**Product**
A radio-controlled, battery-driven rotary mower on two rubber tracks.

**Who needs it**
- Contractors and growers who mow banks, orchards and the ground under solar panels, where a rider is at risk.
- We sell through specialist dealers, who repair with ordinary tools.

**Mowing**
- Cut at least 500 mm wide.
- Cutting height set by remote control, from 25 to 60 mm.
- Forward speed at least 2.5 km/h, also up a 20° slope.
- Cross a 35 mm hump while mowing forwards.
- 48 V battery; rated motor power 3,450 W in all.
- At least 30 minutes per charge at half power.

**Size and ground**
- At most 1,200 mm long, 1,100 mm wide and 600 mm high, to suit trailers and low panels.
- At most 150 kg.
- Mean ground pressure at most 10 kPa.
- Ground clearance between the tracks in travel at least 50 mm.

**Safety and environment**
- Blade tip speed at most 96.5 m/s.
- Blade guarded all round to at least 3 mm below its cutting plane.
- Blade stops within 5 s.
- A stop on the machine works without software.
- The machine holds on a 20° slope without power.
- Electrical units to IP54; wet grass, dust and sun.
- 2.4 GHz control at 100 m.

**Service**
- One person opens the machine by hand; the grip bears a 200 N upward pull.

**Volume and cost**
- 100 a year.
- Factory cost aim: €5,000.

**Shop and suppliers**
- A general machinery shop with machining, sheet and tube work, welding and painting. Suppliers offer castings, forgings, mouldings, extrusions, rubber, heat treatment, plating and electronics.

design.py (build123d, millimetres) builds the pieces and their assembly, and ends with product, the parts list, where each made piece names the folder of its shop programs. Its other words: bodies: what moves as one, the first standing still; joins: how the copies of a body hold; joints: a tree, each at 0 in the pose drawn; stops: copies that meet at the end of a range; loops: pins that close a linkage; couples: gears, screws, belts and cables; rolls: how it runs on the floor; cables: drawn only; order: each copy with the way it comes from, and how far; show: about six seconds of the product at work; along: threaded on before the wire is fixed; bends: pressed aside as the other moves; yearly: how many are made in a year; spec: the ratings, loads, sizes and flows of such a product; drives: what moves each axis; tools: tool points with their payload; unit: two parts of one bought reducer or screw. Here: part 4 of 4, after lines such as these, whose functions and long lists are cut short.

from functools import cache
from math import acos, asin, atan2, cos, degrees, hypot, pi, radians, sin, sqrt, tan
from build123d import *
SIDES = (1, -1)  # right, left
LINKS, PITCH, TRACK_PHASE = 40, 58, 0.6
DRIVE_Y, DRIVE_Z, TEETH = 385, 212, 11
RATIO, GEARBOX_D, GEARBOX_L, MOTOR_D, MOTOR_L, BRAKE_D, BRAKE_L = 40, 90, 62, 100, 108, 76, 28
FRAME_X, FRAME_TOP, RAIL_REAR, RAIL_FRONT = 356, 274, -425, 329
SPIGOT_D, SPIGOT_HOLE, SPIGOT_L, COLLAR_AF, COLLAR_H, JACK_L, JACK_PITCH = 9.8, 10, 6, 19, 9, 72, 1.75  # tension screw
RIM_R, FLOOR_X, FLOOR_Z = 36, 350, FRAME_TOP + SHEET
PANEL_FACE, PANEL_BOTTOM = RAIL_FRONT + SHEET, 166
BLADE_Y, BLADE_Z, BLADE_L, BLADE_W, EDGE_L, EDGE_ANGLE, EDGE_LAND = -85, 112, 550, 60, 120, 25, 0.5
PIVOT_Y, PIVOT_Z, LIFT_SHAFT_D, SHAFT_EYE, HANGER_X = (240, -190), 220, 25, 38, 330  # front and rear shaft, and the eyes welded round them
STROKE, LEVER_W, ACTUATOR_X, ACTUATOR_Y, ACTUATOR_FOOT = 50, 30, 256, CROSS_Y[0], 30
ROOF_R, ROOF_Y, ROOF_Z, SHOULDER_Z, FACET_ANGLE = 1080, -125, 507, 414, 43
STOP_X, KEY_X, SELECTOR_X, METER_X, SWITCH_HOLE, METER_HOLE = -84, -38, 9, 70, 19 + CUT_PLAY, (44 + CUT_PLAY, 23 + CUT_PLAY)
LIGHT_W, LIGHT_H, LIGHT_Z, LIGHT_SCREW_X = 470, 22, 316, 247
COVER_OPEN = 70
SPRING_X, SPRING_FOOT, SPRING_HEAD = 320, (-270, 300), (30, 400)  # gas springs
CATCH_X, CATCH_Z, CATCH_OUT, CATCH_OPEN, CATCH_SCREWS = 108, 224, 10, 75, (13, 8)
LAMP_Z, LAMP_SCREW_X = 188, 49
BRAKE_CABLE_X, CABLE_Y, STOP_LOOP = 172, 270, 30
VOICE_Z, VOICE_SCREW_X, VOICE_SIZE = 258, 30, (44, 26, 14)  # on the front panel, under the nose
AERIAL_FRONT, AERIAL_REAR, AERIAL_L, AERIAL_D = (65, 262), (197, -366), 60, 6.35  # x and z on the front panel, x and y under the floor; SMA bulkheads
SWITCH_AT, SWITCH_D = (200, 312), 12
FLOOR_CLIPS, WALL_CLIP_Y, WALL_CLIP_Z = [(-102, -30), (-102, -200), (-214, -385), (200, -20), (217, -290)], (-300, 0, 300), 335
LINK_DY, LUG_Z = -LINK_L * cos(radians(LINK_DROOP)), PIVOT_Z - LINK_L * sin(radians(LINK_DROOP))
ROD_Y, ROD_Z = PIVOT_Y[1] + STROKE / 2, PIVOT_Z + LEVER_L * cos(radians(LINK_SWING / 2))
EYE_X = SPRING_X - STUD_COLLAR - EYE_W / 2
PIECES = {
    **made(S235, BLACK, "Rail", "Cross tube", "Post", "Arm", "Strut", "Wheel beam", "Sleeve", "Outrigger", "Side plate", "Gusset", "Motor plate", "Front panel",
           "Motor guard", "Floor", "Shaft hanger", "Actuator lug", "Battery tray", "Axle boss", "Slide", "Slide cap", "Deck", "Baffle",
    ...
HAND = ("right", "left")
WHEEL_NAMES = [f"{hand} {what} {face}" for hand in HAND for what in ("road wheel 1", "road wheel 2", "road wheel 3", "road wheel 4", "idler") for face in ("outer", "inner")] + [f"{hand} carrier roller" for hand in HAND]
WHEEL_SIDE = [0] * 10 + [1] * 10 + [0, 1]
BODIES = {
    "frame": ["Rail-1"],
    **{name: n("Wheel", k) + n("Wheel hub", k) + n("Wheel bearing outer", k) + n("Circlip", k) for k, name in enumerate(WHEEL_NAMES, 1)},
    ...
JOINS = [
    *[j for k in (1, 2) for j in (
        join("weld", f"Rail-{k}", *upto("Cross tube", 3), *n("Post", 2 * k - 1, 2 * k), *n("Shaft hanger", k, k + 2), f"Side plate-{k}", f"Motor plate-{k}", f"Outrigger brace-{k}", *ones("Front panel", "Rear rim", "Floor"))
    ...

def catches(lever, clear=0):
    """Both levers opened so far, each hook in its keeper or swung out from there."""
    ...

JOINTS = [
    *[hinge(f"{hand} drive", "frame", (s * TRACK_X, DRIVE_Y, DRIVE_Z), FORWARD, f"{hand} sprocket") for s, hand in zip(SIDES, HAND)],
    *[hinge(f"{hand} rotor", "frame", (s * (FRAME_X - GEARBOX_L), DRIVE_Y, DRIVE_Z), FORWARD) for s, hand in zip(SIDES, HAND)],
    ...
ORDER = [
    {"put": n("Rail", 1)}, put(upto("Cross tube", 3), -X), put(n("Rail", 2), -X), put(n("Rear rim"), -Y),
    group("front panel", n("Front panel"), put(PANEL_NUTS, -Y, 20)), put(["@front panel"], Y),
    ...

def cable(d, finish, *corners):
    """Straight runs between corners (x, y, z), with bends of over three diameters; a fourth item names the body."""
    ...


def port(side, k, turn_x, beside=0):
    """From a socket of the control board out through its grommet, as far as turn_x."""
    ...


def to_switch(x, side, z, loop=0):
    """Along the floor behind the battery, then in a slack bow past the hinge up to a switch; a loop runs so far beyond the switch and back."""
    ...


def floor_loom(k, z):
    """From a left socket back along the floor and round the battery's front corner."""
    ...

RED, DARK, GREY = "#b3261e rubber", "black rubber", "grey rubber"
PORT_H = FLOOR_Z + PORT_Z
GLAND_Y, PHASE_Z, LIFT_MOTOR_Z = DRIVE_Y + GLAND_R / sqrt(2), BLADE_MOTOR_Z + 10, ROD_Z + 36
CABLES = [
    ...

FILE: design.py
    cable(4, GREY, *port(1, 2, 100), (100, 160, 282), (100, 250, 282), (40, 262, 296), (0, CABLE_Y, 296), (0, CABLE_Y, VOICE_Z), (0, PANEL_FACE - 6, VOICE_Z)),
    cable(2.5, DARK, (160, -56, 286), (160, -30, 286), (92, -10, 279), (92, 258, 279), (AERIAL_FRONT[0], CABLE_Y, 290), (AERIAL_FRONT[0], CABLE_Y, AERIAL_FRONT[1]), (AERIAL_FRONT[0], PANEL_FACE - 12, AERIAL_FRONT[1])),
    cable(2.5, DARK, (150, -84, 286), (150, -105, 286), (222, -115, 291), (222, -250, 291), (217, -275, 290), (217, -320, 290), (*AERIAL_REAR, 304), (*AERIAL_REAR, FRAME_TOP + 12)),
    cable(4, DARK, *port(1, 3, 160), (204, 56, 284), (204, -100, 284), (220, -130, 285), (220, -425, 285), (150, -425, 285), (110, -440, 300), (150, -460, 335, "cover"), (320, -462, 350, "cover"),
          (350, -420, WALL_CLIP_Z, "cover"), (350, 380, WALL_CLIP_Z, "cover"), (315, 420, LIGHT_Z + 10, "cover"), (LIGHT_W / 2, 425, LIGHT_Z + 10, "cover")),
    cable(6, DARK, *port(1, 4, 130), (230, 140, 283), (230, -180, 283), (230, -225, LIFT_MOTOR_Z), (ACTUATOR_X, -255, LIFT_MOTOR_Z, "actuator"), (ACTUATOR_X, ACTUATOR_Y + 120, LIFT_MOTOR_Z, "actuator")),
    cable(4, GREY, *port(1, 6, 110), (110, CABLE_Y, PORT_H), (110, CABLE_Y, 228), (*SWITCH_AT, 228), (*SWITCH_AT, FLOOR_Z - 26)),
    cable(4, GREY, *floor_loom(0, 284), (-214, -205, 284), (-235, -205, 284)),  # contactor's coil and auxiliary contact, and on to the precharge relay
    cable(3, GREY, (-235, -170, 290), (-222, -170, 290), (-222, -100, 290), (-243, -100, 290)),
    cable(4, GREY, *floor_loom(1, 289), *to_switch(STOP_X, -1, 289, STOP_LOOP)),
    cable(4, GREY, *floor_loom(2, 279), *to_switch(SELECTOR_X, -1, 279)),
    cable(4, GREY, *port(-1, 3, 140), (-140, 30, PORT_H), (-173, 30, PORT_H)),
    cable(4, GREY, *port(-1, 4, 145), (-160, 140, 290), (-185, 140, 290)),
    cable(4, DARK, *port(-1, 6, 110), (-110, CABLE_Y, PORT_H), (-110, CABLE_Y, LAMP_Z), (0, 290, LAMP_Z), (0, PANEL_FACE - 6, LAMP_Z)),
]

product = {
    "name": "Tracked electric mower chassis",
    "yearly": 100,
    "pieces": PIECES,
    "bodies": BODIES,
    "joins": JOINS,
    "joints": JOINTS,
    "stops": [{"joint": "cover", "at": 0, "between": ["Buffer-1", "Motor guard-1"]}, {"joint": "cover", "at": COVER_OPEN, "between": ["Gas spring rod-1", "Gas spring-1"]},
              *[{"joint": f"{hand} catch", "at": end, "between": [f"Catch lever-{k}", f"Catch-{k}"]} for k, hand in enumerate(HAND, 1) for end in (0, CATCH_OPEN)]],
    "bends": [[f"Lever seal-{k}", "Lift lever-1"] for k in (1, 2)],

    "loops": [{"between": ["front links", "deck"], "at": [0, PIVOT_Y[0] + LINK_DY, LUG_Z], "axis": [1, 0, 0]},
              # The deck's weight holds the end of the lever's slot on this pin; a hump under the skids lifts it off
              {"between": ["actuator rod", "rear links"], "at": [ACTUATOR_X, ROD_Y, ROD_Z], "axis": [1, 0, 0]},
              *[{"between": [f"{hand} spring tube", "cover"], "at": [s * EYE_X, *SPRING_HEAD], "axis": [1, 0, 0]} for s, hand in zip(SIDES, HAND)]],
    "couples": [
        *[{"follows": f"{hand} rotor", "drive": f"{hand} drive", "ratio": RATIO, "between": [f"Drive rotor-{k}", f"Gearbox output-{k}"], "unit": True} for k, hand in enumerate(HAND, 1)],
        *[{"follows": name, "drive": f"{HAND[side]} drive", "between": [f"Wheel-{k}", f"Sprocket-{side + 1}"], "belt": f"Track-{side + 1}"} for k, (name, side) in enumerate(zip(WHEEL_NAMES, WHEEL_SIDE), 1)],
        *[{"follows": f"{hand} tension", "drive": f"{hand} tension screw", "ratio": JACK_PITCH / 360, "between": [f"Weld nut-{k}", f"Tension screw-{k}"]} for k, hand in enumerate(HAND, 1)],
    ],
    "drives": [*[{"joint": f"{hand} drive", "by": [f"Drive motor-{k}", f"Drive rotor-{k}"], "rated": 35.6, "peak": 70, "speed": 450, "brake": True} for k, hand in enumerate(HAND, 1)],
               {"joint": "blade", "by": ["Blade motor-1", "Blade rotor-1"], "rated": 8.75, "peak": 10.5, "speed": 18000},
               {"joint": "lift", "by": ["Actuator-1", "Actuator rod-1"], "rated": 1500, "peak": 1500, "speed": 5, "brake": True}],
    "tools": [{"on": "Blade-1", "at": [0, BLADE_Y, BLADE_Z], "payload_kg": 0}],
    "rolls": {"along": [0, 1, 0], "wheels": [[f"{hand} road wheel {w} outer", f"Track-{k}"] for k, hand in enumerate(HAND, 1) for w in (1, 4)]},
    "cables": CABLES,
    "order": ORDER,
    "show": [{"move": {"lift": -STROKE}, "seconds": 1.5}, {"move": {"blade": 1440, "right drive": 360, "left drive": 360, "roll": TEETH * PITCH}, "seconds": 2.5, "steady": True}, {"move": {"lift": 0}, "seconds": 1},
             {"move": catches(25), "seconds": 0.2}, {"move": catches(55), "seconds": 0.2}, {"move": catches(CATCH_OPEN, 35), "seconds": 0.2}, {"move": {"cover": COVER_OPEN}, "seconds": 1.5}],
    # IP54 is that of the electrical units and the board's box. Floor, hood, coamings and seals keep clippings and spray from the room under the cover, which breathes through its hem.
    "spec": {"grams": 137000, "size": [1000, 1040, ROOF_Z], "volts": 48, "watts": 3450, "ip": 54,
             "loads": [{"on": "Handle-1", "newtons": 200, "way": [0, 0, 1]}, *[{"joint": f"{hand} drive", "newton_metres": 70} for hand in HAND]]},
}
